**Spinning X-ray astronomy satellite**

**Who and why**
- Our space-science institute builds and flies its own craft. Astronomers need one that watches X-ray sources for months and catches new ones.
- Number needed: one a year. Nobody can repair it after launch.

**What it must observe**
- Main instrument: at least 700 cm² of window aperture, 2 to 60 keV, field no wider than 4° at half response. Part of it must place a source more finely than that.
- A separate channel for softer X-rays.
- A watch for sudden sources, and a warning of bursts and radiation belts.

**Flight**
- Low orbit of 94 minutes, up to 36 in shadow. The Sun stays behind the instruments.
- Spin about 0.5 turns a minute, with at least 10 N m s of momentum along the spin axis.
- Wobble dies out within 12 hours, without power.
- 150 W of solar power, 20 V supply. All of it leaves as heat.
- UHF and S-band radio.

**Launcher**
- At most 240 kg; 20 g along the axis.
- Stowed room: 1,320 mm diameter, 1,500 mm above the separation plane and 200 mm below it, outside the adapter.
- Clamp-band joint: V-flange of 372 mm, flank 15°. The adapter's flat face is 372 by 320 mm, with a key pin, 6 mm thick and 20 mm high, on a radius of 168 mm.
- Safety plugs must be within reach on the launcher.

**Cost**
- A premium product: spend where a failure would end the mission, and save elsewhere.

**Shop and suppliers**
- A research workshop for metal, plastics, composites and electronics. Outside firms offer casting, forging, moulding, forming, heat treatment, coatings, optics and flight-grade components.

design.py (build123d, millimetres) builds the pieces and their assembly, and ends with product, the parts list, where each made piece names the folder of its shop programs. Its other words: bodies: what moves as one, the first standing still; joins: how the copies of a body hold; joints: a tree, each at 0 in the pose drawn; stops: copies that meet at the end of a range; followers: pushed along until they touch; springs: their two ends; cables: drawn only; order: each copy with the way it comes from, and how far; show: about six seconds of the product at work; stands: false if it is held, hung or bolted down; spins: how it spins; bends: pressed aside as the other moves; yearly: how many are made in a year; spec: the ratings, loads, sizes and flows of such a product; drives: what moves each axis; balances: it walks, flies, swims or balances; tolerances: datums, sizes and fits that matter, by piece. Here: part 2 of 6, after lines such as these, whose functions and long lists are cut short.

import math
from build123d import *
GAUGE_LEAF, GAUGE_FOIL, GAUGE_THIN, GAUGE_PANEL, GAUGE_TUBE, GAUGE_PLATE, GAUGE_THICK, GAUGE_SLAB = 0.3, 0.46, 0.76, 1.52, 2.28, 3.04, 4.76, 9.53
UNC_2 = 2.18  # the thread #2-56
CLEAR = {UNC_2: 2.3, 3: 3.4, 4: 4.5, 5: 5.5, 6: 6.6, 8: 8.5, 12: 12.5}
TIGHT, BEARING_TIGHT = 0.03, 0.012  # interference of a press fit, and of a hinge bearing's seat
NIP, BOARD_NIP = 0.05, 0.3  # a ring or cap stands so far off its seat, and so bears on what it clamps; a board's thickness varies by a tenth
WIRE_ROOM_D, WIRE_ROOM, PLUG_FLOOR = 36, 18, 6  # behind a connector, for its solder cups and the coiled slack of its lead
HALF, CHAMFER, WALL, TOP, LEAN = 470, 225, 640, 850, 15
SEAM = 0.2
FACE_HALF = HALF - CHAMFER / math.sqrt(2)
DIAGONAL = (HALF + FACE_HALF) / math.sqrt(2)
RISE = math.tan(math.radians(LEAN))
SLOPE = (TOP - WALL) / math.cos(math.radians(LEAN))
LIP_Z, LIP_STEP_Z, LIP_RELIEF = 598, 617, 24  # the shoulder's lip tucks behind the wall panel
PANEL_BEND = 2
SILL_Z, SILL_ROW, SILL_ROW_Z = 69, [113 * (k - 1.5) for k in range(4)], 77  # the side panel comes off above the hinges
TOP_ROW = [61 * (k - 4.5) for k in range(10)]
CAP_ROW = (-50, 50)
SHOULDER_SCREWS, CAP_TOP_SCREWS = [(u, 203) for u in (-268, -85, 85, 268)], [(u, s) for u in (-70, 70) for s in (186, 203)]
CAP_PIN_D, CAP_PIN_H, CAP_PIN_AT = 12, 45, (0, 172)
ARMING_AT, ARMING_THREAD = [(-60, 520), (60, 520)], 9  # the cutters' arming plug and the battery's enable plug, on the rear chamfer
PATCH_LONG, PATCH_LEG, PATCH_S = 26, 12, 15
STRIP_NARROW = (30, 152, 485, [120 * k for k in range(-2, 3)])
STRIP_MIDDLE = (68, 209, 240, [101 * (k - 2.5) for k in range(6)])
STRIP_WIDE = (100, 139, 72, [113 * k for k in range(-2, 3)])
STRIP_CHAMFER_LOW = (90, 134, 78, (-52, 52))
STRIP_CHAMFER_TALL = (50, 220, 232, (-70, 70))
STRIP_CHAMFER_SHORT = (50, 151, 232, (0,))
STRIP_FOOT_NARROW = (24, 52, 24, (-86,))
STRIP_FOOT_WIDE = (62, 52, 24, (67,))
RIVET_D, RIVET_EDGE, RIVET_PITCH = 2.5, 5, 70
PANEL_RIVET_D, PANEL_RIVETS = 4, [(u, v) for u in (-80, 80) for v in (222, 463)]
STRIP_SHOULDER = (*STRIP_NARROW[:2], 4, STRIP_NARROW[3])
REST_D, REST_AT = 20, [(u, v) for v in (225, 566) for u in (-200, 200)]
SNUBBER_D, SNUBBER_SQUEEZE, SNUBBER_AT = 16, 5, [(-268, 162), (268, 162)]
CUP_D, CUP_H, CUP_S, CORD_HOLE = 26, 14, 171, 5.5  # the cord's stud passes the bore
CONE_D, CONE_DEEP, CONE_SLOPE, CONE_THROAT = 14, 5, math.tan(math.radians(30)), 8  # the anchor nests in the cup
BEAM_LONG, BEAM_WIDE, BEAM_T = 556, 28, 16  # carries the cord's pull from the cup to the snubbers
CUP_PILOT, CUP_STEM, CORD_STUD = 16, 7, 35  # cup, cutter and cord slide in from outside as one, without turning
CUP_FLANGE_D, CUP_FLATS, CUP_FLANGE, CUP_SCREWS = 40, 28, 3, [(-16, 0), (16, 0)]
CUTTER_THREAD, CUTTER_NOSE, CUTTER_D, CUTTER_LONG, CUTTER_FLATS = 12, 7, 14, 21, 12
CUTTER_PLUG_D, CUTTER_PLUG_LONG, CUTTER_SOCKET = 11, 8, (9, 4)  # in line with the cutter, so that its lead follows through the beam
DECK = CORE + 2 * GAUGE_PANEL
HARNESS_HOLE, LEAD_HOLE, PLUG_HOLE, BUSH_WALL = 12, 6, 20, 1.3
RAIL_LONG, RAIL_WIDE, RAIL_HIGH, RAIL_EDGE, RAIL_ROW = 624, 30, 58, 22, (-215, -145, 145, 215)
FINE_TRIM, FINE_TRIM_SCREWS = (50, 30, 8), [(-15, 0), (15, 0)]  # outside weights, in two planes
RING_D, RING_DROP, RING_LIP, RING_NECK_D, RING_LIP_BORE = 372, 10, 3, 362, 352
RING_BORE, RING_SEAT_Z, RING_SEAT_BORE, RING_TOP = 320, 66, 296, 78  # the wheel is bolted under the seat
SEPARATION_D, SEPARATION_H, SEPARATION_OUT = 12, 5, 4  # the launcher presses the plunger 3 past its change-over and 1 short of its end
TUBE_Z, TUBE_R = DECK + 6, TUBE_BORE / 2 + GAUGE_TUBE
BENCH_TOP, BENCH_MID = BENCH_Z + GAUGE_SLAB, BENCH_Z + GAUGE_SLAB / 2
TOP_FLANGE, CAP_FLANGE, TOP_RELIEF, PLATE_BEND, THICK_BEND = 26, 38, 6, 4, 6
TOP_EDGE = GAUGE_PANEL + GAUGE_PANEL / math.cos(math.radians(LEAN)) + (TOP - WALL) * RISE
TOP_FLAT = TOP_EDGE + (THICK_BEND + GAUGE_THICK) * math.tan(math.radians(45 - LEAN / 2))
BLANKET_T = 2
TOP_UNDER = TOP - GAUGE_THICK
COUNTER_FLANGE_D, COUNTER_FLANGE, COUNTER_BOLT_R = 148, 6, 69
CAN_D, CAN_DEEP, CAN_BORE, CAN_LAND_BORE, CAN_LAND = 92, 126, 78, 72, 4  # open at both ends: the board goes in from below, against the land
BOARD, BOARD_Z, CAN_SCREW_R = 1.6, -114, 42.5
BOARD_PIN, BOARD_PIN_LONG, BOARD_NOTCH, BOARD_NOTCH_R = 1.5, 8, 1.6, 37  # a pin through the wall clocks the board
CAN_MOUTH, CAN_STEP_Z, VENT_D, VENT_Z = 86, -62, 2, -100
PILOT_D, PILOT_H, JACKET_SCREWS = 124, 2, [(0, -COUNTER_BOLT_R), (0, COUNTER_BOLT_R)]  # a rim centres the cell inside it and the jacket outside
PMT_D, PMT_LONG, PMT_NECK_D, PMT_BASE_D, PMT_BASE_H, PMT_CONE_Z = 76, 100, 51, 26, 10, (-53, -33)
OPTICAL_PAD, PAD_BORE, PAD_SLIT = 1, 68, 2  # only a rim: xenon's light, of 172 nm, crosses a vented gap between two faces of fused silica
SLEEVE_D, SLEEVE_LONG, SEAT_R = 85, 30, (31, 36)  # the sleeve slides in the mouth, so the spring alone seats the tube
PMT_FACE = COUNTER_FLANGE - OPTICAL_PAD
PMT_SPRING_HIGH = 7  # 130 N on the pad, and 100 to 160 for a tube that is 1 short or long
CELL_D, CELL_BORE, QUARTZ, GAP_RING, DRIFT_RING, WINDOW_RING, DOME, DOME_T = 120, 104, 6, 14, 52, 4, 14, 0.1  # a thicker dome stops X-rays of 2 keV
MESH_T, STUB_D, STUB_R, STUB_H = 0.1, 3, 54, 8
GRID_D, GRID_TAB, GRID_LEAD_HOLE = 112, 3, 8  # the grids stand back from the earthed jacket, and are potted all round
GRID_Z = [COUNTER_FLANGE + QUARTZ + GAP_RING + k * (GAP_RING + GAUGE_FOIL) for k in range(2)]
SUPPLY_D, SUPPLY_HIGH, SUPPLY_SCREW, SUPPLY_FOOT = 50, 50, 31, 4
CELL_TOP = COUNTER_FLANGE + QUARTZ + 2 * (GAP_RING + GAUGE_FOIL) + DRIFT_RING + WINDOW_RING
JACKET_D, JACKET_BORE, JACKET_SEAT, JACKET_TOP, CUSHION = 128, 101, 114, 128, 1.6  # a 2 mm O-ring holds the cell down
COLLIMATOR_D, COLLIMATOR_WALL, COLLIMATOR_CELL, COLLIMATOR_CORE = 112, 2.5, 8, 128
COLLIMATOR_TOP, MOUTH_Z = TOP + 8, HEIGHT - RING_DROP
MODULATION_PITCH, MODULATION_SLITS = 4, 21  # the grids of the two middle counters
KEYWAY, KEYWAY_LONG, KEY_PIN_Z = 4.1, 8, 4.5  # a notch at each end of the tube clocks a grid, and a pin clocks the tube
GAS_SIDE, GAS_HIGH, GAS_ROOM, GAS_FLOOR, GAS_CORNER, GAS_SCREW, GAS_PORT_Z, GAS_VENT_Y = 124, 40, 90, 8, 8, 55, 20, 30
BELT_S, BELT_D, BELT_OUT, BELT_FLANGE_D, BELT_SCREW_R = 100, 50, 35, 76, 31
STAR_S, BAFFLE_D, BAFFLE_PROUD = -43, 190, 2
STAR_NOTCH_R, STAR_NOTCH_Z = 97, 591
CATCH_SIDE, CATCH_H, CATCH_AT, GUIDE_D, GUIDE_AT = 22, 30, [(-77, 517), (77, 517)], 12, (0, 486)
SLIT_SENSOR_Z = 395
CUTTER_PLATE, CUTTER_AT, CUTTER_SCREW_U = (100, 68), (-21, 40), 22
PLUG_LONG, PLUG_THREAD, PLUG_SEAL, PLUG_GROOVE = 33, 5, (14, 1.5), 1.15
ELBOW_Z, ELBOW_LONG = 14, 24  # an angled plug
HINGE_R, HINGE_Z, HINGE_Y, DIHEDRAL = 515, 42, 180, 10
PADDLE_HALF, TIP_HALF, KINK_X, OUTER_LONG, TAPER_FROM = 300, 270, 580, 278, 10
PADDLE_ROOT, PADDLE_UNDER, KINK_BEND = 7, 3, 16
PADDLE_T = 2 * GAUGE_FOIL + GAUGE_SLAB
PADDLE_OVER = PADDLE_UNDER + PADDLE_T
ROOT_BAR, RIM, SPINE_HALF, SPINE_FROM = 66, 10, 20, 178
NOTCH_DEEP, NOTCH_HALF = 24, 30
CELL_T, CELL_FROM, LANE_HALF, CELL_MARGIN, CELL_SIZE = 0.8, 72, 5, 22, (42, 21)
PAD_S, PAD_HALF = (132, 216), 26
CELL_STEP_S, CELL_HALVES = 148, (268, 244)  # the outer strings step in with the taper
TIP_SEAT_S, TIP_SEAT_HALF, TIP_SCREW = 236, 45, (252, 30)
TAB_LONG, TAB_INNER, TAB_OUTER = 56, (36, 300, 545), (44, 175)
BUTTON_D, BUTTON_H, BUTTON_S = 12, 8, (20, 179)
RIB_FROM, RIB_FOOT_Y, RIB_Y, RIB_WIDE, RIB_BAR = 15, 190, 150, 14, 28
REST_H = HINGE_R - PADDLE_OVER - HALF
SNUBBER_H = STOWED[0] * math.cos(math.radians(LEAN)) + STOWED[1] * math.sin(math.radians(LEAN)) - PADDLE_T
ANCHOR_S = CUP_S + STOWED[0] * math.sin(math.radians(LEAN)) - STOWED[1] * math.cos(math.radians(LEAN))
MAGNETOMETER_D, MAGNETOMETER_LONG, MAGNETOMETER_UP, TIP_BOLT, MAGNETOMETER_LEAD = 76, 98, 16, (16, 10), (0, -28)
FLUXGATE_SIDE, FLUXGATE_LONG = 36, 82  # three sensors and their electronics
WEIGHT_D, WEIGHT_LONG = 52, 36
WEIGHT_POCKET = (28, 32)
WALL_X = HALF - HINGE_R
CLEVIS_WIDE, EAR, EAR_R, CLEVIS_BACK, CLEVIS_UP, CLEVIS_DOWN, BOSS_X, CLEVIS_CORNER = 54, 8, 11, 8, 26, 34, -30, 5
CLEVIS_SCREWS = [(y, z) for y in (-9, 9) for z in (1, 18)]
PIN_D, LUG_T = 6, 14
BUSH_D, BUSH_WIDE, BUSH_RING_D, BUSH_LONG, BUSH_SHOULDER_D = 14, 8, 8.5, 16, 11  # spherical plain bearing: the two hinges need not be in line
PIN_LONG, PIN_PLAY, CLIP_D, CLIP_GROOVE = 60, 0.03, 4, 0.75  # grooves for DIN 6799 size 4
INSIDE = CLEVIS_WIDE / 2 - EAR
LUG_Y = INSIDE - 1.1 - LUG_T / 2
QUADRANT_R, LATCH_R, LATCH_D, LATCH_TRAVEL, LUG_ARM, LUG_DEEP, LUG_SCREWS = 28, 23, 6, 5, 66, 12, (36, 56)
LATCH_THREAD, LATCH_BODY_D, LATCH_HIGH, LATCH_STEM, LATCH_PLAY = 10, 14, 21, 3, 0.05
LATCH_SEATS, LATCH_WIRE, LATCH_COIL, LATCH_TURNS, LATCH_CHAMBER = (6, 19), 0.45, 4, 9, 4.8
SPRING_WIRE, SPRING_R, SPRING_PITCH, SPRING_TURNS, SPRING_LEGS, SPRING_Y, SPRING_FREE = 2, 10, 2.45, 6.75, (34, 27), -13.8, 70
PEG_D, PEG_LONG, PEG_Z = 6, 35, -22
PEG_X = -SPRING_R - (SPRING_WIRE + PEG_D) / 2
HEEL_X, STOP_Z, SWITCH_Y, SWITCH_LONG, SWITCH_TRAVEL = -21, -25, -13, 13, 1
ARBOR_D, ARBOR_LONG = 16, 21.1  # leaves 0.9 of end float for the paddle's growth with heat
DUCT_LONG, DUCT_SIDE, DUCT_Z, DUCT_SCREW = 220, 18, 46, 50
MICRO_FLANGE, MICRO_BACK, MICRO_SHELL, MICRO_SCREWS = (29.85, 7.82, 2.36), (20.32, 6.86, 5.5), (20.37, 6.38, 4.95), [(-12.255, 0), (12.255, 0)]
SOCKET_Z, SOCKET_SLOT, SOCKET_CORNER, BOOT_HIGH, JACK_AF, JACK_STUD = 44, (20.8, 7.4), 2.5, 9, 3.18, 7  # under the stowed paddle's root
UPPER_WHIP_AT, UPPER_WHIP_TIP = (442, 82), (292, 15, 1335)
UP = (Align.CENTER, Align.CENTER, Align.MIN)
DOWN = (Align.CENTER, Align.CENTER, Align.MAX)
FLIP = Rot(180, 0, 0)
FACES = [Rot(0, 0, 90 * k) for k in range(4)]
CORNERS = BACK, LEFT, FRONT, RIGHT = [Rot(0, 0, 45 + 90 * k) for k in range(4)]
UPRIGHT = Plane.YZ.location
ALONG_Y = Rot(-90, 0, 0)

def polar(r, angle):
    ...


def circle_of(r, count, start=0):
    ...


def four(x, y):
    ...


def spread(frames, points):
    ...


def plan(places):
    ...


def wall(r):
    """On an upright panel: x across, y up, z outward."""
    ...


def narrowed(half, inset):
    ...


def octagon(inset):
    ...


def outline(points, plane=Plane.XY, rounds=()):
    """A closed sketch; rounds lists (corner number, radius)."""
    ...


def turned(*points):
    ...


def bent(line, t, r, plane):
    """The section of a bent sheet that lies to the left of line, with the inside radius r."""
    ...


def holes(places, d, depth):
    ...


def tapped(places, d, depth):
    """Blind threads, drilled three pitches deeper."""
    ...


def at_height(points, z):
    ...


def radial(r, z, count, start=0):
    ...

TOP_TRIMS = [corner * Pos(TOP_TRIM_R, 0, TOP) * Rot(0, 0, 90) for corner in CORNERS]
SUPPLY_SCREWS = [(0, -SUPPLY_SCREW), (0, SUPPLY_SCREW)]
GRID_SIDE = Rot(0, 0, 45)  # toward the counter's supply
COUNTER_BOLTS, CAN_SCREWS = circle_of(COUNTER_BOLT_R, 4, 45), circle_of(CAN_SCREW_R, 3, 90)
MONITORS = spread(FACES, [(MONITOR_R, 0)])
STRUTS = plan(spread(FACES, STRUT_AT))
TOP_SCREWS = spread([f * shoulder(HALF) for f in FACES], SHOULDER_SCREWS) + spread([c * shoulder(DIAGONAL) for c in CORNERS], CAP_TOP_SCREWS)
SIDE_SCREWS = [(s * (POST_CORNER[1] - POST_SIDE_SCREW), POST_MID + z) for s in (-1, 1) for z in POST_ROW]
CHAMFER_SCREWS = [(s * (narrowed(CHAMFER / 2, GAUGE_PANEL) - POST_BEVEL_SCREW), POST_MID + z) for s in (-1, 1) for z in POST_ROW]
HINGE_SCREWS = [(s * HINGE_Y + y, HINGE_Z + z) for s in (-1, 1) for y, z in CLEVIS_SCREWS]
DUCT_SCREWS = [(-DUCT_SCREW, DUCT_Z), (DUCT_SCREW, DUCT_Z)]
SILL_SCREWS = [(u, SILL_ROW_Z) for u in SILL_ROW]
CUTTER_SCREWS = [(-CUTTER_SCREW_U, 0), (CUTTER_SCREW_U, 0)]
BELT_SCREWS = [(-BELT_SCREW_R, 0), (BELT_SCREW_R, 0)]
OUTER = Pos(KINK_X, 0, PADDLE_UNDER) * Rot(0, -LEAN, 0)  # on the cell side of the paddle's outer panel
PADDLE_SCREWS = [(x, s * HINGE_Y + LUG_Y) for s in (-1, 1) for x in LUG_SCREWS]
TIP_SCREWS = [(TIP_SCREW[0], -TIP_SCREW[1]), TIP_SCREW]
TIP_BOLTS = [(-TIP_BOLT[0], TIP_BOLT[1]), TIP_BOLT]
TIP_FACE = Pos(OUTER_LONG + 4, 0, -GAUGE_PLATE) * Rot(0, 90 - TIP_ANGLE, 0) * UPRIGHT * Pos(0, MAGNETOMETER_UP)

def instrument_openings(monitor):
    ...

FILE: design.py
def make_top_deck():
    with BuildPart() as deck:
        with BuildSketch(Plane.XY.offset(TOP_UNDER)):
            Polygon(*octagon(TOP_FLAT), align=None)
        extrude(amount=GAUGE_THICK)
        for frames, r, half, flange in ((FACES, HALF, FACE_HALF, TOP_FLANGE), (CORNERS, DIAGONAL, CHAMFER / 2, CAP_FLANGE)):
            out, down = polar(flange, LEAN - 90)
            line = [(r - TOP_EDGE + out, TOP + down), (r - TOP_EDGE, TOP), (r - TOP_FLAT - 10, TOP)]
            for frame in frames:
                extrude(frame * bent(line, GAUGE_THICK, THICK_BEND, Plane.XZ), narrowed(half, TOP_FLAT) - TOP_RELIEF, both=True)
        extrude(instrument_openings(GAS_ROOM), -GAUGE_THICK, mode=Mode.SUBTRACT)
        for d, points in ((CLEAR[6], STRUTS), (CLEAR[4], plan(spread(MONITORS, four(GAS_SCREW, GAS_SCREW)))), (CLEAR[8], plan(spread(CORNERS, [UPPER_WHIP_AT]))),
                          (4, plan(spread(TOP_TRIMS, FINE_TRIM_SCREWS)))):
            holes(at_height(points, TOP), d, GAUGE_THICK)
        holes(TOP_SCREWS, 4, GAUGE_PANEL + GAUGE_THICK + 1)
    return deck.part


def make_top_blanket():
    with BuildPart() as blanket:
        with BuildSketch(Plane.XY.offset(TOP)):
            Polygon(*octagon(TOP_FLAT), align=None)
        extrude(amount=BLANKET_T)
        extrude(instrument_openings(GAS_SIDE + 2), BLANKET_T, mode=Mode.SUBTRACT)
        holes(at_height(STRUTS + plan(spread(CORNERS, [UPPER_WHIP_AT])), TOP + BLANKET_T), 26, BLANKET_T)
        with Locations(*TOP_TRIMS):
            Box(FINE_TRIM[0] + 4, FINE_TRIM[1] + 4, BLANKET_T, align=UP, mode=Mode.SUBTRACT)
    return blanket.part


# ---- Panels: x across, y up, the outer face on z = 0


def wall_panel(half, drilled, low=GAUGE_PANEL, high=WALL):
    with BuildPart() as panel:
        with Locations((0, low + SEAM)):
            Box(2 * (narrowed(half, GAUGE_PANEL) - SEAM), high - low - SEAM, GAUGE_PANEL, align=(Align.CENTER, Align.MIN, Align.MAX))
        for d, points in drilled:
            holes(points, d, GAUGE_PANEL)
    return panel.part


def make_side_panel():
    return wall_panel(FACE_HALF, [(CLEAR[4], SIDE_SCREWS + SILL_SCREWS + [(u, BENCH_MID) for u in TOP_ROW]), (CLEAR[5], REST_AT)], low=SILL_Z)


def make_sill():
    return wall_panel(FACE_HALF, [(CLEAR[4], DUCT_SCREWS), (CLEAR[5], HINGE_SCREWS), (HARNESS_HOLE, [(0, SOCKET_Z)])], high=SILL_Z)


def rivets_of(wide, high, *_):
    """Down both edges of a strip, about its middle."""
    spaces = round(high / RIVET_PITCH)
    return [(s * (wide / 2 - RIVET_EDGE), (high - 2 * RIVET_EDGE) * (k / spaces - 0.5)) for s in (-1, 1) for k in range(spaces + 1)]


def rivet_rows(*strips):
    return [(u + x, low + high / 2 + y) for wide, high, low, places in strips for u in places for x, y in rivets_of(wide, high)]


CHAMFER_RIVETS, FOOT_RIVETS = rivet_rows(STRIP_CHAMFER_LOW, STRIP_CHAMFER_TALL, STRIP_CHAMFER_SHORT), rivet_rows(STRIP_FOOT_NARROW, STRIP_FOOT_WIDE)
SHOULDER_RIVETS = rivet_rows(STRIP_SHOULDER)
CHAMFER_HOLES = [(CLEAR[3], CHAMFER_SCREWS), (RIVET_D + 0.1, CHAMFER_RIVETS)]


def make_chamfer_panel():
    return wall_panel(CHAMFER / 2, [*CHAMFER_HOLES, (CLEAR[4], [(u, BENCH_MID) for u in CAP_ROW])])


def make_service_panel():
    with BuildPart() as panel:
        add(make_chamfer_panel())
        holes(ARMING_AT, CLEAR[12], GAUGE_PANEL)
    return panel.part


def make_sensor_panel():
    cutter = [(CUTTER_AT[0] + u, CUTTER_AT[1] + v) for u, v in CUTTER_SCREWS]
    with BuildPart() as panel:
        add(wall_panel(CHAMFER / 2, [*CHAMFER_HOLES, (RIVET_D + 0.1, FOOT_RIVETS), (PANEL_RIVET_D + 0.1, PANEL_RIVETS),
                                     (CLEAR[5], CATCH_AT + [GUIDE_AT]), (CLEAR[4], cutter), (LEAD_HOLE, [CUTTER_AT, (0, SLIT_SENSOR_Z)])]))
        with BuildSketch():
            with Locations((0, STAR_NOTCH_Z + 10)):
                SlotCenterToCenter(20, 2 * STAR_NOTCH_R, rotation=90)
        extrude(amount=-GAUGE_PANEL, mode=Mode.SUBTRACT)
    return panel.part


LEANING = Pos(0, WALL) * Rot(-LEAN, 0, 0)


def leaning_panel(half, row, drilled):
    low, high = (narrowed(half, 2 * GAUGE_PANEL + rise) - 2 * SEAM for rise in (0, (TOP - WALL) * RISE))
    side = [(low - LIP_RELIEF, LIP_Z), (low - LIP_RELIEF, LIP_STEP_Z), (low, LIP_STEP_Z), (low, WALL + 1), (high, TOP)]
    with BuildPart() as panel:
        extrude(bent([(TOP, (WALL - TOP) * RISE), (WALL, 0), (LIP_Z, 0)], GAUGE_PANEL, PANEL_BEND, Plane.YZ), half, both=True)
        extrude(outline(side + [(-u, v) for u, v in side[::-1]]), 100, both=True, mode=Mode.INTERSECT)
        holes([(u, BENCH_MID) for u in row], CLEAR[4], GAUGE_PANEL)
        for d, points in drilled:
            holes(spread([LEANING], points), d, GAUGE_PANEL)
    return panel.part


def make_shoulder_panel():
    return leaning_panel(FACE_HALF, TOP_ROW, [(CLEAR[4], SHOULDER_SCREWS), (CLEAR[5], SNUBBER_AT), (CUP_PILOT + 0.5, [(0, CUP_S)]), (CLEAR[3], [(u, CUP_S) for u, _ in CUP_SCREWS]),
                                              (RIVET_D + 0.1, SHOULDER_RIVETS)])


CAP_HOLES = [(CLEAR[4], CAP_TOP_SCREWS), (CLEAR[5], [CAP_PIN_AT])]


def make_corner_cap():
    return leaning_panel(CHAMFER / 2, CAP_ROW, CAP_HOLES)


def make_monitor_cap():
    return leaning_panel(CHAMFER / 2, CAP_ROW, [*CAP_HOLES, (BELT_D + 1, [(0, BELT_S)]), (CLEAR[4], [(u, BELT_S) for u, _ in BELT_SCREWS])])


def make_sensor_cap():
    low, high = (narrowed(CHAMFER / 2, 2 * GAUGE_PANEL + rise) - 2 * SEAM for rise in (0, (TOP - WALL) * RISE))
    with BuildPart() as cap:
        extrude(outline([(low, 1), (high, SLOPE), (-high, SLOPE), (-low, 1)]), GAUGE_PANEL, dir=(0, 0, -1))
        for d, points in [(BAFFLE_D + 2, [(0, STAR_S)]), *CAP_HOLES]:
            holes(points, d, GAUGE_PANEL)
    return cap.part


PATCH_ANGLE = math.degrees(math.asin(math.cos(math.radians(LEAN)) * math.sin(math.pi / 8)))


def make_corner_patch():
    y, z = polar(PATCH_LEG, -PATCH_ANGLE)
    with BuildPart() as patch:
        extrude(bent([(-y, z), (0, 0), (y, z)], GAUGE_THIN, 1, Plane.YZ), PATCH_LONG / 2, both=True)
    return patch.part


def plate(wide, high, t):
    with BuildPart() as part:
        Box(wide, high, t, align=UP)
    return part.part


def make_narrow_strip():
    return plate(*STRIP_NARROW[:2], GAUGE_FOIL)


def make_shoulder_strip():
    return riveted_strip(STRIP_SHOULDER)


def make_middle_strip():
    return plate(*STRIP_MIDDLE[:2], GAUGE_FOIL)


def make_wide_strip():
    return plate(*STRIP_WIDE[:2], GAUGE_FOIL)


def riveted_strip(sizes):
    with BuildPart() as strip:
        Box(*sizes[:2], GAUGE_FOIL, align=UP)
        holes(at_height(rivets_of(*sizes), GAUGE_FOIL), RIVET_D + 0.1, GAUGE_FOIL)
    return strip.part


def make_low_chamfer_strip():
    return riveted_strip(STRIP_CHAMFER_LOW)


def make_tall_chamfer_strip():
    return riveted_strip(STRIP_CHAMFER_TALL)


def make_short_chamfer_strip():
    return riveted_strip(STRIP_CHAMFER_SHORT)


def make_narrow_foot_strip():
    return riveted_strip(STRIP_FOOT_NARROW)


def make_wide_foot_strip():
    return riveted_strip(STRIP_FOOT_WIDE)


def stud(d, high, thread=11):
    with BuildPart() as part:
        turned((0, 0), (d / 2, 0), (d / 2, high - 2), (d / 2 - 2, high), (0, high))
        tapped([FLIP], 5, thread)
    return part.part


def make_paddle_rest():
    return stud(REST_D, REST_H)


def make_snubber():
    return stud(SNUBBER_D, SNUBBER_H + SNUBBER_SQUEEZE)


def make_cap_pin():
    with BuildPart() as pin:
        turned((0, 0), (CAP_PIN_D / 2, 0), (CAP_PIN_D / 2, CAP_PIN_H / 3), (CAP_PIN_D / 4, CAP_PIN_H), (0, CAP_PIN_H))
        tapped([FLIP], 5, 11)
    return pin.part


def make_wire_guide():
    return stud(GUIDE_D, CATCH_H)


def make_hold_down_cup():
    r, throat = CUP_PILOT / 2 - 0.05, CUP_H - (CONE_D - CONE_THROAT) / 2 / CONE_SLOPE
    with BuildPart() as cup:
        turned((CORD_HOLE / 2, -CUP_STEM), (r - 0.5, -CUP_STEM), (r, 0.5 - CUP_STEM), (r, 0), (CUP_FLANGE_D / 2, 0), (CUP_FLANGE_D / 2, CUP_FLANGE), (CUP_D / 2, CUP_FLANGE), (CONE_D / 2 + 2, CUP_H),
               (CONE_D / 2, CUP_H), (CONE_THROAT / 2, throat), (CONE_THROAT / 2, CUP_H / 2), (CORD_HOLE / 2, CUP_H / 2))
        tapped([Pos(0, 0, -CUP_STEM) * FLIP], CUTTER_THREAD, CUTTER_NOSE + 2)
        Box(CUP_FLANGE_D + 1, CUP_FLATS, 3 * CUP_H, mode=Mode.INTERSECT)
        holes(at_height(CUP_SCREWS, CUP_FLANGE), CLEAR[3], CUP_FLANGE)
    return cup.part


def make_hold_down_beam():
    with BuildPart() as beam:
        Box(BEAM_LONG, BEAM_WIDE, BEAM_T, align=DOWN)
        holes([(u, s - CUP_S) for u, s in SNUBBER_AT], CLEAR[5], BEAM_T)
        holes([(0, 0)], CUP_PILOT, BEAM_T)
        tapped(CUP_SCREWS, 3, 10)
    return beam.part


def make_cord_cutter():
    with BuildPart() as cutter:
        turned((CORD_HOLE / 2, -CUTTER_NOSE), (CUTTER_THREAD / 2, -CUTTER_NOSE), (CUTTER_THREAD / 2, 0), (CUTTER_D / 2, 0), (CUTTER_D / 2, CUTTER_LONG), (CORD_HOLE / 2, CUTTER_LONG))
        holes([(0, 0, CUTTER_LONG)], *CUTTER_SOCKET)
        with Locations(*[(0, s * (CUTTER_FLATS + 2) / 2, CUTTER_LONG / 2) for s in (-1, 1)]):
            Box(CUTTER_D, 2, 8, mode=Mode.SUBTRACT)  # spanner flats
    return cutter.part


def make_cutter_plug():
    nose, r = CUTTER_SOCKET[0] / 2 - 0.03, CUTTER_PLUG_D / 2
    with BuildPart() as plug:
        turned((0, -CUTTER_SOCKET[1]), (nose, -CUTTER_SOCKET[1]), (nose, 0), (r, 0), (r, CUTTER_PLUG_LONG - 3), (2.5, CUTTER_PLUG_LONG), (0, CUTTER_PLUG_LONG))
    return plug.part


def make_hood_catch():
    with BuildPart() as catch:
        Box(CATCH_SIDE, CATCH_SIDE, CATCH_H, align=UP)
        tapped([FLIP], 5, 11)
        holes([(0, 0, CATCH_H)], 8, 8)
    return catch.part


def make_slit_sun_sensor():
    with BuildPart() as sensor:
        Box(56, 12, 10, align=UP)
        with Locations((0, 0, 10)):
            Box(40, 3, 2, align=DOWN, mode=Mode.SUBTRACT)
    return sensor.part


def make_cutter_plate():
    with BuildPart() as part:
        Box(*CUTTER_PLATE, GAUGE_PANEL, align=UP)
        holes(at_height(CUTTER_SCREWS, GAUGE_PANEL), CLEAR[4], GAUGE_PANEL)
        holes([(0, 0, GAUGE_PANEL)], LEAD_HOLE, GAUGE_PANEL)
    return part.part


def make_belt_cutter():
    with BuildPart() as cutter:
        Box(56, 28, 10, align=UP)
        with Locations(*[Pos(10, y, 14) * Rot(0, 90, 0) for y in (-7, 7)]):
            Cylinder(6, 76)  # two cartridges
        with Locations((16, -3, 0)):
            Box(14, 36, 24, align=UP)
        holes([Pos(*point) * FLIP for point in CUTTER_SCREWS], 4, 9)
    return cutter.part


def socket_slot():
    with BuildSketch() as slot:
        with Locations((0, SOCKET_Z - DUCT_Z)):
            RectangleRounded(*SOCKET_SLOT, SOCKET_CORNER)
    return slot.sketch


def make_harness_block():
    with BuildPart() as block:
        Box(DUCT_LONG, DUCT_SIDE, DUCT_SIDE, align=UP)
        holes([(u, 0, DUCT_SIDE) for u, _ in DUCT_SCREWS], CLEAR[4], DUCT_SIDE)
        extrude(socket_slot(), DUCT_SIDE, mode=Mode.SUBTRACT)
        tapped([(u, SOCKET_Z - DUCT_Z, DUCT_SIDE) for u, _ in MICRO_SCREWS], UNC_2, 6)
    return block.part


def micro_d(below, above):
    """The flange, with a shell on each side."""
    with BuildPart() as part:
        Box(*MICRO_FLANGE, align=UP)
        holes(at_height(MICRO_SCREWS, MICRO_FLANGE[2]), CLEAR[UNC_2], MICRO_FLANGE[2])
        for (long, wide, high), z in ((below, -below[2]), (above, MICRO_FLANGE[2])):
            with BuildSketch(Plane.XY.offset(z)):
                RectangleRounded(long, wide, SOCKET_CORNER)
            extrude(amount=high)
    return part.part


def micro_tongue(play):
    return MICRO_SHELL[0] - 1.2 + play, MICRO_SHELL[1] - 1.2 + play, MICRO_SHELL[2]


def make_paddle_socket():
    long, wide, deep = micro_tongue(0.1)
    with BuildPart() as socket:
        add(micro_d(MICRO_BACK, MICRO_SHELL))
        with BuildSketch(Plane.XY.offset(MICRO_FLANGE[2])):
            RectangleRounded(long, wide, SOCKET_CORNER)
        extrude(amount=deep, mode=Mode.SUBTRACT)
    return socket.part


def make_paddle_plug():
    return micro_d(micro_tongue(0), (*MICRO_BACK[:2], BOOT_HIGH))


def make_jack_post():
    with BuildPart() as post:
        with BuildSketch():
            RegularPolygon(JACK_AF / 2, 6, major_radius=False, rotation=30)
        extrude(amount=MICRO_SHELL[2])
        Cylinder(UNC_2 / 2, JACK_STUD, align=DOWN)
        holes([(0, 0, MICRO_SHELL[2])], UNC_2, 4)
    return post.part


def make_jack_screw():
    with BuildPart() as screw:
        turned((0, -5.5), (UNC_2 / 2, -5.5), (UNC_2 / 2, 0), (JACK_AF / 2, 0), (JACK_AF / 2, 2.6), (0, 2.6))
        with BuildSketch(Plane.XY.offset(2.6)):
            RegularPolygon(0.8, 6, major_radius=False)
        extrude(amount=-1.5, mode=Mode.SUBTRACT)
    return screw.part


def cable_bush(hole, long, flange=2):
    r = hole / 2 - 0.05
    with BuildPart() as bush:
        turned((r - BUSH_WALL, -long), (r - 0.4, -long), (r, 0.4 - long), *([(r, 0), (r + 2, 0), (r + 2, flange)] if flange else [(r, 0)]), (r - BUSH_WALL, flange))
    return bush.part


def make_wall_bush():
    return cable_bush(HARNESS_HOLE, RAIL_WIDE + GAUGE_PANEL)  # lines the rail and the sill


def make_deck_bush():
    return cable_bush(HARNESS_HOLE, DECK, 0)


def make_tube_bush():
    return cable_bush(PLUG_HOLE, TUBE_R - RING_BORE / 2)


def make_lead_bush():
    return cable_bush(LEAD_HOLE, 9, 0)

# ---- Paddles: x from the hinge line to the tip, the cells face -z


def kinked(z, t):
    """One layer of the sandwich, from z above the cell side, before it is trimmed."""
    tip, kink = (OUTER * Pos(OUTER_LONG, 0, z)).position, KINK_X - z * math.tan(math.radians(LEAN / 2))
    line = [(PADDLE_ROOT, PADDLE_UNDER + z), (kink, PADDLE_UNDER + z), (tip.X, tip.Z)]
    return bent(line, t, KINK_BEND + GAUGE_FOIL + GAUGE_SLAB - z - t, Plane.XZ)


def paddle_layer(z, t, clearance):
    with BuildPart() as layer:
        extrude(kinked(z, t), PADDLE_HALF, both=True)
        for s in (-1, 1):
            extrude(outline([(TAPER_FROM, s * PADDLE_HALF), (OUTER_LONG, s * TIP_HALF), (OUTER_LONG, s * PADDLE_HALF)], Plane(OUTER)), 20, both=True, mode=Mode.SUBTRACT)
        with BuildSketch():
            with Locations((0, -HINGE_Y), (0, HINGE_Y)):
                RectangleRounded(2 * NOTCH_DEEP, 2 * NOTCH_HALF, 3)
        extrude(amount=20, mode=Mode.SUBTRACT)
        holes(at_height(PADDLE_SCREWS, PADDLE_OVER), CLEAR[5], PADDLE_T)
        holes([OUTER * Pos(ANCHOR_S, 0, PADDLE_T)], CLEAR[5], PADDLE_T)
        holes(spread([OUTER], at_height(TIP_SCREWS, PADDLE_T)), clearance, PADDLE_T)
    return layer.part


def paddle_window(play):
    """The room inside the frame, over the inner and over the outer panel."""
    half, tip, end = PADDLE_HALF - RIM - play, TIP_HALF - RIM - play, OUTER_LONG - RIM - play
    side = [(-10, half), (TAPER_FROM, half), (end, tip), (end, TIP_SEAT_HALF + play), (TIP_SEAT_S - play, TIP_SEAT_HALF + play),
            (TIP_SEAT_S - play, SPINE_HALF + play), (SPINE_FROM - play, SPINE_HALF + play)]
    with BuildPart() as window:
        extrude(outline([(ROOT_BAR + play, -half), (KINK_X, -half), (KINK_X, half), (ROOT_BAR + play, half)]), 20, both=True)
        extrude(outline(side + [(x, -y) for x, y in side[::-1]], Plane(OUTER)), 20, both=True)
    return window.part


def make_paddle_frame():
    with BuildPart() as frame:
        add(paddle_layer(GAUGE_FOIL, GAUGE_SLAB, 4))
        add(paddle_window(0), mode=Mode.SUBTRACT)
    return frame.part


def make_paddle_core():
    with BuildPart() as core:
        extrude(kinked(GAUGE_FOIL, GAUGE_SLAB), PADDLE_HALF, both=True)
        add(paddle_window(1.5), mode=Mode.INTERSECT)
    return core.part


def make_cell_skin():
    return paddle_layer(0, GAUGE_FOIL, CLEAR[4])


def make_back_skin():
    return paddle_layer(GAUGE_FOIL + GAUGE_SLAB, GAUGE_FOIL, CLEAR[4])


def cell_module(points):
    """Strings of cells under cover glass, with the gaps between the rows."""
    with BuildPart() as module:
        extrude(outline(points), CELL_T, dir=(0, 0, -1))
        box = module.part.bounding_box()
        with BuildSketch(Plane.XY.offset(-CELL_T)):
            with Locations((box.center().X, box.center().Y)):
                with GridLocations(CELL_SIZE[0], 1, int(box.size.X / CELL_SIZE[0]), 1):
                    Rectangle(0.8, box.size.Y)
                with GridLocations(1, 2 * CELL_SIZE[1], 1, int(box.size.Y / CELL_SIZE[1] / 2)):
                    Rectangle(box.size.X, 0.8)
        extrude(amount=0.2, mode=Mode.SUBTRACT)
    return module.part


INNER_CELLS_HALF = (PADDLE_HALF - 3 - LANE_HALF) / 2


def make_inner_cells():
    return cell_module([(CELL_FROM, -INNER_CELLS_HALF), (KINK_X - 5, -INNER_CELLS_HALF), (KINK_X - 5, INNER_CELLS_HALF), (CELL_FROM, INNER_CELLS_HALF)])


def make_outer_cells():
    end = OUTER_LONG - CELL_MARGIN
    side = [(PAD_S[1], PAD_HALF), (PAD_S[0], PAD_HALF), (PAD_S[0], LANE_HALF), (5, LANE_HALF), (5, CELL_HALVES[0]), (CELL_STEP_S, CELL_HALVES[0]), (CELL_STEP_S, CELL_HALVES[1]), (end, CELL_HALVES[1]),
            (end, TIP_SEAT_HALF + 2), (TIP_SEAT_S - 2, TIP_SEAT_HALF + 2)]
    return cell_module(side + [(x, -y) for x, y in side[::-1]])


def make_edge_tab():
    return plate(TAB_LONG, GAUGE_SLAB, GAUGE_THIN)


def make_edge_button():
    with BuildPart() as button:
        turned((0, 0), (BUTTON_D / 2, 0), (BUTTON_D / 2, BUTTON_H - 2), (BUTTON_D / 2 - 2, BUTTON_H), (0, BUTTON_H))
    return button.part


def make_paddle_rib():
    side = [(ANCHOR_S + RIB_BAR / 2, RIB_Y + RIB_WIDE / 2), (RIB_FROM, RIB_FOOT_Y + RIB_WIDE / 2), (RIB_FROM, RIB_FOOT_Y - RIB_WIDE / 2), (ANCHOR_S - RIB_BAR / 2, RIB_Y - 1)]
    with BuildPart() as rib:
        extrude(outline(side + [(x, -y) for x, y in side[::-1]], rounds=[(0, 10), (3, 5), (4, 5), (7, 10)]), GAUGE_PLATE, dir=(0, 0, 1))
        holes([(ANCHOR_S, 0, GAUGE_PLATE)], CLEAR[5], GAUGE_PLATE)
    return rib.part


ANCHOR_Z = PADDLE_T + GAUGE_PLATE
ANCHOR_H = SNUBBER_H - GAUGE_PLATE - CUP_H + CONE_DEEP


def make_cord_anchor():
    with BuildPart() as anchor:
        turned((2.5, 0), (10, 0), (10, 3), (CONE_D / 2, ANCHOR_H - CONE_DEEP), (CONE_D / 2 - CONE_DEEP * CONE_SLOPE, ANCHOR_H), (2.5, ANCHOR_H))
    return anchor.part


def make_tip_plate():
    with BuildPart() as part:
        with Locations((TIP_SEAT_S, 0)):
            Box(OUTER_LONG - TIP_SEAT_S, 2 * TIP_SEAT_HALF, GAUGE_PLATE, align=(Align.MIN, Align.CENTER, Align.MAX))
        holes(TIP_SCREWS, CLEAR[4], GAUGE_PLATE)
    return part.part


def make_tip_bracket():
    corner, end = TIP_FACE * Pos(0, -MAGNETOMETER_UP), TIP_FACE * Pos(0, TIP_BOLT[1] + 12)
    line = [(TIP_SEAT_S, -GAUGE_PLATE), *((place.position.X, place.position.Z) for place in (corner, end))]
    with BuildPart() as bracket:
        extrude(bent(line, GAUGE_PLATE, PLATE_BEND, Plane.XZ), TIP_SEAT_HALF - 8, both=True)
        holes(TIP_SCREWS, CLEAR[4], GAUGE_PLATE)
        holes(spread([TIP_FACE], TIP_BOLTS), CLEAR[4], GAUGE_PLATE)
    return bracket.part


def make_magnetometer_can():
    r = MAGNETOMETER_D / 2
    with BuildPart() as can:
        turned((0, 0), (r, 0), (r, MAGNETOMETER_LONG), (r - 2, MAGNETOMETER_LONG), (r - 2, 8), (0, 8))
        holes(at_height(TIP_BOLTS, 8), 4, 8)
        holes([(*MAGNETOMETER_LEAD, 8)], LEAD_HOLE, 8)
    return can.part


def make_magnetometer_lid():
    with BuildPart() as lid:
        Cylinder(MAGNETOMETER_D / 2, GAUGE_PANEL, align=UP)
    return lid.part


def make_fluxgate():
    return plate(FLUXGATE_SIDE, FLUXGATE_SIDE, FLUXGATE_LONG)


def make_tip_weight():
    with BuildPart() as weight:
        turned((0, WEIGHT_POCKET[1]), (WEIGHT_POCKET[0] / 2, WEIGHT_POCKET[1]), (WEIGHT_POCKET[0] / 2, 0), (WEIGHT_D / 2, 0), (WEIGHT_D / 2, WEIGHT_LONG - 6), (WEIGHT_D / 2 - 6, WEIGHT_LONG), (0, WEIGHT_LONG))
        tapped([Pos(*point) * FLIP for point in TIP_BOLTS], 4, 9)
    return weight.part


# ---- Hinges: y is the hinge line, x points outward, the paddle is open


def clevis_slot(half, end, radius):
    return outline([(-half, end), (half, end), (half, CLEVIS_UP + 10), (-half, CLEVIS_UP + 10)], rounds=[(k, radius) for k in range(4)])


# The slot between the ears, and the recess on whose shelf the spring's leg bears: floor, (half width, lower end, corner radius)
CLEVIS_SLOTS = [(BOSS_X, (INSIDE, -CLEVIS_DOWN - 10, 8)), (WALL_X + CLEVIS_BACK, (INSIDE - 0.2, -EAR_R, CLEVIS_CORNER))]


def make_clevis():
    back = WALL_X + CLEVIS_BACK
    with BuildPart() as clevis:
        profile = [(WALL_X, -CLEVIS_DOWN), (BOSS_X, -CLEVIS_DOWN), (BOSS_X, -EAR_R), (0, -EAR_R), polar(EAR_R, 70), (back, CLEVIS_UP), (WALL_X, CLEVIS_UP)]
        extrude(outline(profile, Plane.XZ, [(2, 8)]), CLEVIS_WIDE / 2, both=True)
        with Locations(ALONG_Y):
            Cylinder(EAR_R, CLEVIS_WIDE)
        for floor, sizes in CLEVIS_SLOTS:
            extrude(Plane.YZ.offset(floor) * clevis_slot(*sizes), 50, mode=Mode.SUBTRACT)
        holes([Pos(0, CLEVIS_WIDE / 2) * ALONG_Y], PIN_D, CLEVIS_WIDE)
        holes([Pos(-LATCH_R, CLEVIS_WIDE / 2) * ALONG_Y], LATCH_THREAD, EAR)
        holes(spread([wall(back)], CLEVIS_SCREWS), CLEAR[5], CLEVIS_BACK)
        holes(spread([wall(BOSS_X)], [(LUG_Y, STOP_Z), (SWITCH_Y, PEG_Z)]), 5, BOSS_X - WALL_X)
    return clevis.part


OPEN = Rot(0, -DIHEDRAL, 0)


def make_lug():
    arm = [(OPEN * Pos(x, 0, z)).position for x, z in ((16, PADDLE_UNDER - LUG_DEEP), (LUG_ARM, PADDLE_UNDER - LUG_DEEP), (LUG_ARM, PADDLE_UNDER), (12, PADDLE_UNDER))]
    heel = [(HEEL_X, STOP_Z + 11), (HEEL_X, STOP_Z - 8), (PEG_X + 5, STOP_Z - 8)]  # lands on the stop screw
    with BuildPart() as lug:
        with BuildSketch(Plane.XZ) as profile:
            with BuildLine():
                Polyline(polar(QUADRANT_R, 195), *heel, *((p.X, p.Z) for p in arm), polar(QUADRANT_R, 88))
                RadiusArc(polar(QUADRANT_R, 88), polar(QUADRANT_R, 195), -QUADRANT_R)
            make_face()
            for corner, radius in (*((corner, 5) for corner in heel), ((arm[0].X, arm[0].Z), 10), ((arm[3].X, arm[3].Z), 6)):
                fillet(profile.vertices().sort_by_distance((*corner, 0))[0], radius)
        extrude(amount=LUG_T / 2, both=True)
        for x, z, d in ((0, 0, BUSH_SHOULDER_D), (PEG_X, PEG_Z, PEG_D - TIGHT), (-LATCH_R, 0, LATCH_D + 0.2)):
            holes([Pos(x, LUG_T / 2, z) * ALONG_Y], d, LUG_T)
        holes([Pos(0, LUG_T / 2) * ALONG_Y], BUSH_D - BEARING_TIGHT, (LUG_T + BUSH_WIDE) / 2)
        holes([OPEN * Pos(x, 0, PADDLE_UNDER) for x in LUG_SCREWS], 5, LUG_DEEP)
    return lug.part


def make_hinge_pin():
    r, groove, end = PIN_D / 2 - PIN_PLAY / 2, CLEVIS_WIDE / 2 + 0.1, PIN_LONG / 2
    half = [(r, groove), (CLIP_D / 2, groove), (CLIP_D / 2, groove + CLIP_GROOVE), (r, groove + CLIP_GROOVE), (r, end - 0.5), (r - 0.5, end), (0, end)]
    with BuildPart() as pin:
        turned(*half, *((x, -z) for x, z in half[::-1]))
    return pin.part


def make_hinge_bush():
    half = [(PIN_D / 2, BUSH_LONG / 2), (BUSH_RING_D / 2, BUSH_LONG / 2), (BUSH_RING_D / 2, BUSH_WIDE / 2), (BUSH_D / 2 - 0.3, BUSH_WIDE / 2), (BUSH_D / 2, BUSH_WIDE / 2 - 0.3)]
    with BuildPart() as bush:
        turned(*half, *((r, -z) for r, z in half[::-1]))
    return bush.part


def make_spring_arbor():
    with BuildPart() as arbor:
        turned((3.1, 0), (ARBOR_D / 2 - 0.5, 0), (ARBOR_D / 2, 0.5), (ARBOR_D / 2, ARBOR_LONG - 0.5), (ARBOR_D / 2 - 0.5, ARBOR_LONG), (3.1, ARBOR_LONG))
    return arbor.part


def coiled(wire, lead, r, pitch, turns, tail, left=False):
    """Wire that comes along y to (r, 0, 0), winds up round z, and leaves along the tangent."""
    with BuildPart() as coil:
        with BuildLine() as path:
            helix = Helix(pitch, pitch * turns, r, lefthand=left)
            into, out = (Vector(way.X, way.Y).normalized() for way in (helix % 0, helix % 1))
            if lead:
                Line(helix @ 0 - into * lead, helix @ 0)
                Line(helix @ 1, helix @ 1 + out * tail)
        with BuildSketch(Plane(helix @ 0 - into * lead, z_dir=into if lead else helix % 0)):
            Circle(wire / 2)
        sweep(path=path.line)
    return coil.part


def make_hinge_spring():
    return coiled(SPRING_WIRE, SPRING_LEGS[0], SPRING_R, SPRING_PITCH, SPRING_TURNS, SPRING_LEGS[1], left=True)


LATCH_NOSE = -EAR - 0.5


def make_latch_body():
    r, bore, stem, stop = LATCH_THREAD / 2, LATCH_D / 2, LATCH_STEM / 2 + 0.15, LATCH_SEATS[0] + LATCH_TRAVEL
    with BuildPart() as body:
        turned((bore, LATCH_NOSE), (r - 0.6, LATCH_NOSE), (r, LATCH_NOSE + 0.6), (r, -1.6), (r - 0.7, -1.6), (r - 0.7, 0), (LATCH_BODY_D / 2, 0), (LATCH_BODY_D / 2, LATCH_HIGH - 1),
               (LATCH_BODY_D / 2 - 1, LATCH_HIGH), (stem, LATCH_HIGH), (stem, LATCH_SEATS[1]), (LATCH_CHAMBER / 2, LATCH_SEATS[1]), (LATCH_CHAMBER / 2, stop), (bore, stop))
        holes(radial(LATCH_BODY_D / 2, 5, 2), 3, 2.5)  # for a pin spanner
    return body.part


def make_latch_pin(stock=0):
    r, tip = (LATCH_D - LATCH_PLAY) / 2 + stock, LATCH_NOSE - LATCH_TRAVEL
    with BuildPart() as pin:
        turned((0, tip), (r - 0.4 - stock, tip), (r, tip + 0.4 + stock), (r, LATCH_SEATS[0]), (0, LATCH_SEATS[0]))
        tapped([(0, 0, LATCH_SEATS[0])], LATCH_STEM, 7)
    return pin.part


def make_latch_spring():
    return coiled(LATCH_WIRE, 0, LATCH_COIL / 2, (LATCH_SEATS[1] - LATCH_SEATS[0] - LATCH_WIRE) / LATCH_TURNS, LATCH_TURNS, 0)


def make_switch_body():
    with BuildPart() as switch:
        Cylinder(2.5, 8, align=DOWN)
        Cylinder(4, SWITCH_LONG - 2, align=UP)
        holes([(0, 0, SWITCH_LONG)], 3.06, 8)
    return switch.part


def make_switch_plunger():
    with BuildPart() as plunger:
        turned((0, SWITCH_LONG - 7), (1.5, SWITCH_LONG - 7), (1.5, SWITCH_LONG), (0, SWITCH_LONG))
    return plunger.part


def make_separation_switch():
    with BuildPart() as switch:
        Cylinder(4, 9, align=DOWN)
        Cylinder(SEPARATION_D / 2, SEPARATION_H, align=UP)
        Cylinder(1.5, RING_DROP - GAUGE_PLATE + SEPARATION_OUT, align=UP)
    return switch.part


# ---- Gas scintillation counter: z = 0 on the instrument deck


BOARD_PIN_AT = Rot(0, 0, 180) * wall(CAN_D / 2) * Pos(0, BOARD_Z + BOARD / 2)


def make_counter_housing():
    end, land, rim = BOARD_NIP - CAN_DEEP, BOARD_Z + BOARD, COUNTER_FLANGE + PILOT_H
    with BuildPart() as housing:
        turned((CAN_BORE / 2 + 0.5, end), (CAN_D / 2 - 0.5, end), (CAN_D / 2, end + 0.5), (CAN_D / 2, 0), (COUNTER_FLANGE_D / 2, 0), (COUNTER_FLANGE_D / 2, COUNTER_FLANGE),
               (PILOT_D / 2, COUNTER_FLANGE), (PILOT_D / 2, rim), (CELL_D / 2 + 0.1, rim), (CELL_D / 2 + 0.1, COUNTER_FLANGE), (CAN_MOUTH / 2 + 1, COUNTER_FLANGE), (CAN_MOUTH / 2, COUNTER_FLANGE - 1),
               (CAN_MOUTH / 2, CAN_STEP_Z), (CAN_BORE / 2, CAN_STEP_Z), (CAN_BORE / 2, land + CAN_LAND), (CAN_LAND_BORE / 2, land + CAN_LAND), (CAN_LAND_BORE / 2, land), (CAN_BORE / 2, land), (CAN_BORE / 2, end + 0.5))
        holes(at_height(COUNTER_BOLTS, COUNTER_FLANGE), CLEAR[4], COUNTER_FLANGE)
        holes(at_height(JACKET_SCREWS, COUNTER_FLANGE), 3, COUNTER_FLANGE)
        tapped([Pos(*point, end) * FLIP for point in CAN_SCREWS], 3, 8)
        holes([GRID_SIDE * wall(CAN_D / 2) * Pos(0, VENT_Z)], VENT_D, 8)
        holes([BOARD_PIN_AT], BOARD_PIN + 0.05, 8)
    return housing.part


def make_counter_cap():
    """Its rim is faced to nip the board, and encloses the slack of the connector's lead."""
    r, floor, rim = CAN_BORE / 2 - 0.1, -PLUG_FLOOR, BOARD_Z + CAN_DEEP
    with BuildPart() as cap:
        turned((6, floor), (CAN_D / 2 - 0.5, floor), (CAN_D / 2, floor + 0.5), (CAN_D / 2, 0), (r, 0), (r, rim - 0.5), (r - 0.5, rim), (CAN_LAND_BORE / 2, rim), (CAN_LAND_BORE / 2, 0), (6, 0))
        holes(CAN_SCREWS, CLEAR[3], PLUG_FLOOR)
        holes([GRID_SIDE * Pos(CAN_D / 4, 0)], VENT_D, PLUG_FLOOR)
    return cap.part


def make_optical_pad():
    with BuildPart() as pad:
        add(tube_of(PMT_D, PAD_BORE, OPTICAL_PAD))
        Box(PMT_D, PAD_SLIT, OPTICAL_PAD, align=(Align.MIN, Align.CENTER, Align.MIN), mode=Mode.SUBTRACT)
    return pad.part


STUB_AT = polar(STUB_R, 225)


def make_counter_jacket():
    bore, socket, pilot = CELL_D / 2 + 0.3, COLLIMATOR_D / 2 + 0.1, COUNTER_FLANGE + PILOT_H + 0.3
    with BuildPart() as jacket:
        turned((PILOT_D / 2 + 0.6, COUNTER_FLANGE), (COUNTER_FLANGE_D / 2, COUNTER_FLANGE), (COUNTER_FLANGE_D / 2, 2 * COUNTER_FLANGE), (JACKET_D / 2, 2 * COUNTER_FLANGE),
               (JACKET_D / 2, CELL_TOP + 4), (socket + 3, CELL_TOP + 9), (socket + 3, JACKET_TOP), (socket + 0.5, JACKET_TOP), (socket, JACKET_TOP - 0.5), (socket, JACKET_SEAT),
               (JACKET_BORE / 2, JACKET_SEAT), (JACKET_BORE / 2, CELL_TOP + CUSHION), (bore, CELL_TOP + CUSHION), (bore, pilot), (PILOT_D / 2 + 0.1, pilot), (PILOT_D / 2 + 0.1, COUNTER_FLANGE + 0.5))
        holes([GRID_SIDE * wall(JACKET_D / 2) * Pos(0, z + GAUGE_FOIL / 2) for z in GRID_Z], GRID_LEAD_HOLE, 5)  # the grids' leads are potted in these
        holes([(*STUB_AT, JACKET_SEAT)], STUB_D + 0.5, JACKET_SEAT - CELL_TOP)  # the cell's fill stub turns its grids' tabs to them
        holes([wall(socket + 3) * Pos(0, JACKET_SEAT + KEY_PIN_Z)], KEYWAY, 4)
        holes(at_height(COUNTER_BOLTS, 2 * COUNTER_FLANGE), CLEAR[4], COUNTER_FLANGE)
        holes(at_height(JACKET_SCREWS, 2 * COUNTER_FLANGE), CLEAR[3], COUNTER_FLANGE)
    return jacket.part


def tube_of(d, bore, long):
    with BuildPart() as part:
        with BuildSketch():
            Circle(d / 2)
            if bore:
                Circle(bore / 2, mode=Mode.SUBTRACT)
        extrude(amount=long)
    return part.part


def make_divider_board():
    with BuildPart() as board:
        with BuildSketch():
            Circle((CAN_BORE - 1) / 2)
            with Locations((-BOARD_NOTCH_R - 2, 0)):
                SlotCenterToCenter(4, BOARD_NOTCH, mode=Mode.SUBTRACT)
        extrude(amount=BOARD)
    return board.part


PMT_FOOT = PMT_FACE - PMT_LONG - PMT_BASE_H


def make_photomultiplier():
    neck = PMT_FACE - PMT_LONG
    with BuildPart() as tube:
        turned((0, PMT_FOOT), (PMT_BASE_D / 2, PMT_FOOT), (PMT_BASE_D / 2, neck), (PMT_NECK_D / 2, neck), (PMT_NECK_D / 2, PMT_CONE_Z[0]), (PMT_D / 2, PMT_CONE_Z[1]), (PMT_D / 2, PMT_FACE), (0, PMT_FACE))
    return tube.part


def make_tube_seat():
    """Its cone takes the photomultiplier's shoulder."""
    r, foot, slope = CAN_MOUTH / 2 - 0.15, CAN_STEP_Z + PMT_SPRING_HIGH, 2 * (PMT_CONE_Z[1] - PMT_CONE_Z[0]) / (PMT_D - PMT_NECK_D)
    low, high = ((x, PMT_CONE_Z[0] + (x - PMT_NECK_D / 2) * slope) for x in SEAT_R)
    with BuildPart() as seat:
        turned((SEAT_R[0], foot), (r - 0.5, foot), (r, foot + 0.5), (r, high[1]), high, low)
    return seat.part


def make_quartz_window():
    return tube_of(CELL_D, 0, QUARTZ)


def make_gap_ring():
    return tube_of(CELL_D, CELL_BORE, GAP_RING)


def make_drift_ring():
    return tube_of(CELL_D, CELL_BORE, DRIFT_RING)


def make_cell_grid():
    with BuildPart() as grid:
        Cylinder(GRID_D / 2, GAUGE_FOIL, align=UP)
        with Locations(GRID_SIDE):
            Box(CELL_D / 2, GRID_TAB, GAUGE_FOIL, align=(Align.MIN, Align.CENTER, Align.MIN))
        holes([(0, 0, GAUGE_FOIL)], CELL_BORE - 2, GAUGE_FOIL - MESH_T)
    return grid.part


def make_beryllium_dome():
    r = CELL_BORE / 2 - 1
    with BuildPart() as window:
        with BuildSketch(Plane.XZ):
            with BuildLine():
                Polyline((r - 2 * DOME_T, WINDOW_RING), (r - 1, WINDOW_RING), (r - 1, 0), (CELL_D / 2, 0), (CELL_D / 2, WINDOW_RING), (r, WINDOW_RING))  # the dome meets its ring at 30 degrees
                TangentArc((0, WINDOW_RING + DOME), (r, WINDOW_RING), tangent=(1, 0))
                TangentArc((0, WINDOW_RING + DOME - DOME_T), (r - 2 * DOME_T, WINDOW_RING), tangent=(1, 0))
                Line((0, WINDOW_RING + DOME), (0, WINDOW_RING + DOME - DOME_T))
            make_face()
        revolve(axis=Axis.Z)
        with Locations((*STUB_AT, WINDOW_RING)):
            Cylinder(STUB_D / 2, STUB_H, align=UP)  # pinched off after baking and filling
    return window.part


def make_grid_supply():
    with BuildPart() as supply:
        Cylinder(SUPPLY_D / 2, SUPPLY_HIGH, align=UP)
        with BuildSketch():
            SlotCenterToCenter(2 * SUPPLY_SCREW, 10, rotation=90)
        extrude(amount=SUPPLY_FOOT)
        holes(at_height(SUPPLY_SCREWS, SUPPLY_FOOT), CLEAR[4], SUPPLY_FOOT)
    return supply.part


COLLIMATOR_LONG = COLLIMATOR_TOP - BENCH_TOP - JACKET_SEAT


def make_collimator_tube():
    with BuildPart() as tube:
        add(tube_of(COLLIMATOR_D, COLLIMATOR_D - 2 * COLLIMATOR_WALL, COLLIMATOR_LONG))
        with BuildSketch(Plane.YZ):
            with Locations((0, 0), (0, COLLIMATOR_LONG)):
                SlotOverall(2 * KEYWAY_LONG, KEYWAY, rotation=90)
        extrude(amount=COLLIMATOR_D, mode=Mode.SUBTRACT)
    return tube.part


def make_collimator_core():
    r = COLLIMATOR_D / 2 - COLLIMATOR_WALL - 0.1
    cells = [(COLLIMATOR_CELL * (i + j / 2), COLLIMATOR_CELL * j * math.sqrt(3) / 2) for i in range(-7, 8) for j in range(-7, 8)]
    channel = circle_of((COLLIMATOR_CELL - 0.4) / math.sqrt(3), 6, 30)
    walls = [Wire.make_polygon([(x + u, y + v) for u, v in channel]) for x, y in cells if math.hypot(x, y) < r - 0.6 * COLLIMATOR_CELL]
    with BuildPart() as core:
        extrude(Face(Wire.make_circle(r), walls), COLLIMATOR_CORE, clean=False)
    return core.part


def make_modulation_grid():
    r = COLLIMATOR_D / 2 - COLLIMATOR_WALL - 0.1
    with BuildPart() as grid:
        with BuildSketch():
            Circle(r)
            Rectangle(COLLIMATOR_D / 2 - 0.5, KEYWAY - 0.1, align=(Align.MIN, Align.CENTER))
            for k in range(MODULATION_SLITS):
                x = MODULATION_PITCH * (k - MODULATION_SLITS // 2)
                with Locations((x, 0)):
                    Rectangle(MODULATION_PITCH / 2, round(2 * math.sqrt((r - 4) ** 2 - x**2)), mode=Mode.SUBTRACT)
        extrude(amount=GAUGE_FOIL)
    return grid.part


def make_connector():
    with BuildPart() as connector:
        turned((0, -PLUG_THREAD), (6, -PLUG_THREAD), (6, 9), (7.5, 9), (7.5, 21), (6, 21), (4, PLUG_LONG), (0, PLUG_LONG))
        with BuildSketch():
            RegularPolygon(8.5, 6, major_radius=False)
        extrude(amount=4)
    return connector.part


def make_angled_connector():
    with BuildPart() as connector:
        turned((0, -PLUG_THREAD), (6, -PLUG_THREAD), (6, 7), (7.5, 7), (7.5, ELBOW_Z + 6), (0, ELBOW_Z + 6))
        with BuildSketch():
            RegularPolygon(8.5, 6, major_radius=False)
        extrude(amount=4)
        with Locations(Pos(0, 0, ELBOW_Z) * UPRIGHT):
            Cylinder(5, ELBOW_LONG, align=UP)
    return connector.part


def make_sealed_connector():
    bore, cord = PLUG_SEAL
    with BuildPart() as connector:
        add(make_connector())
        Cylinder(bore / 2 + 4, 2.5, align=UP)
        add(tube_of(bore + 2.8 * cord, bore, PLUG_GROOVE), mode=Mode.SUBTRACT)
    return connector.part
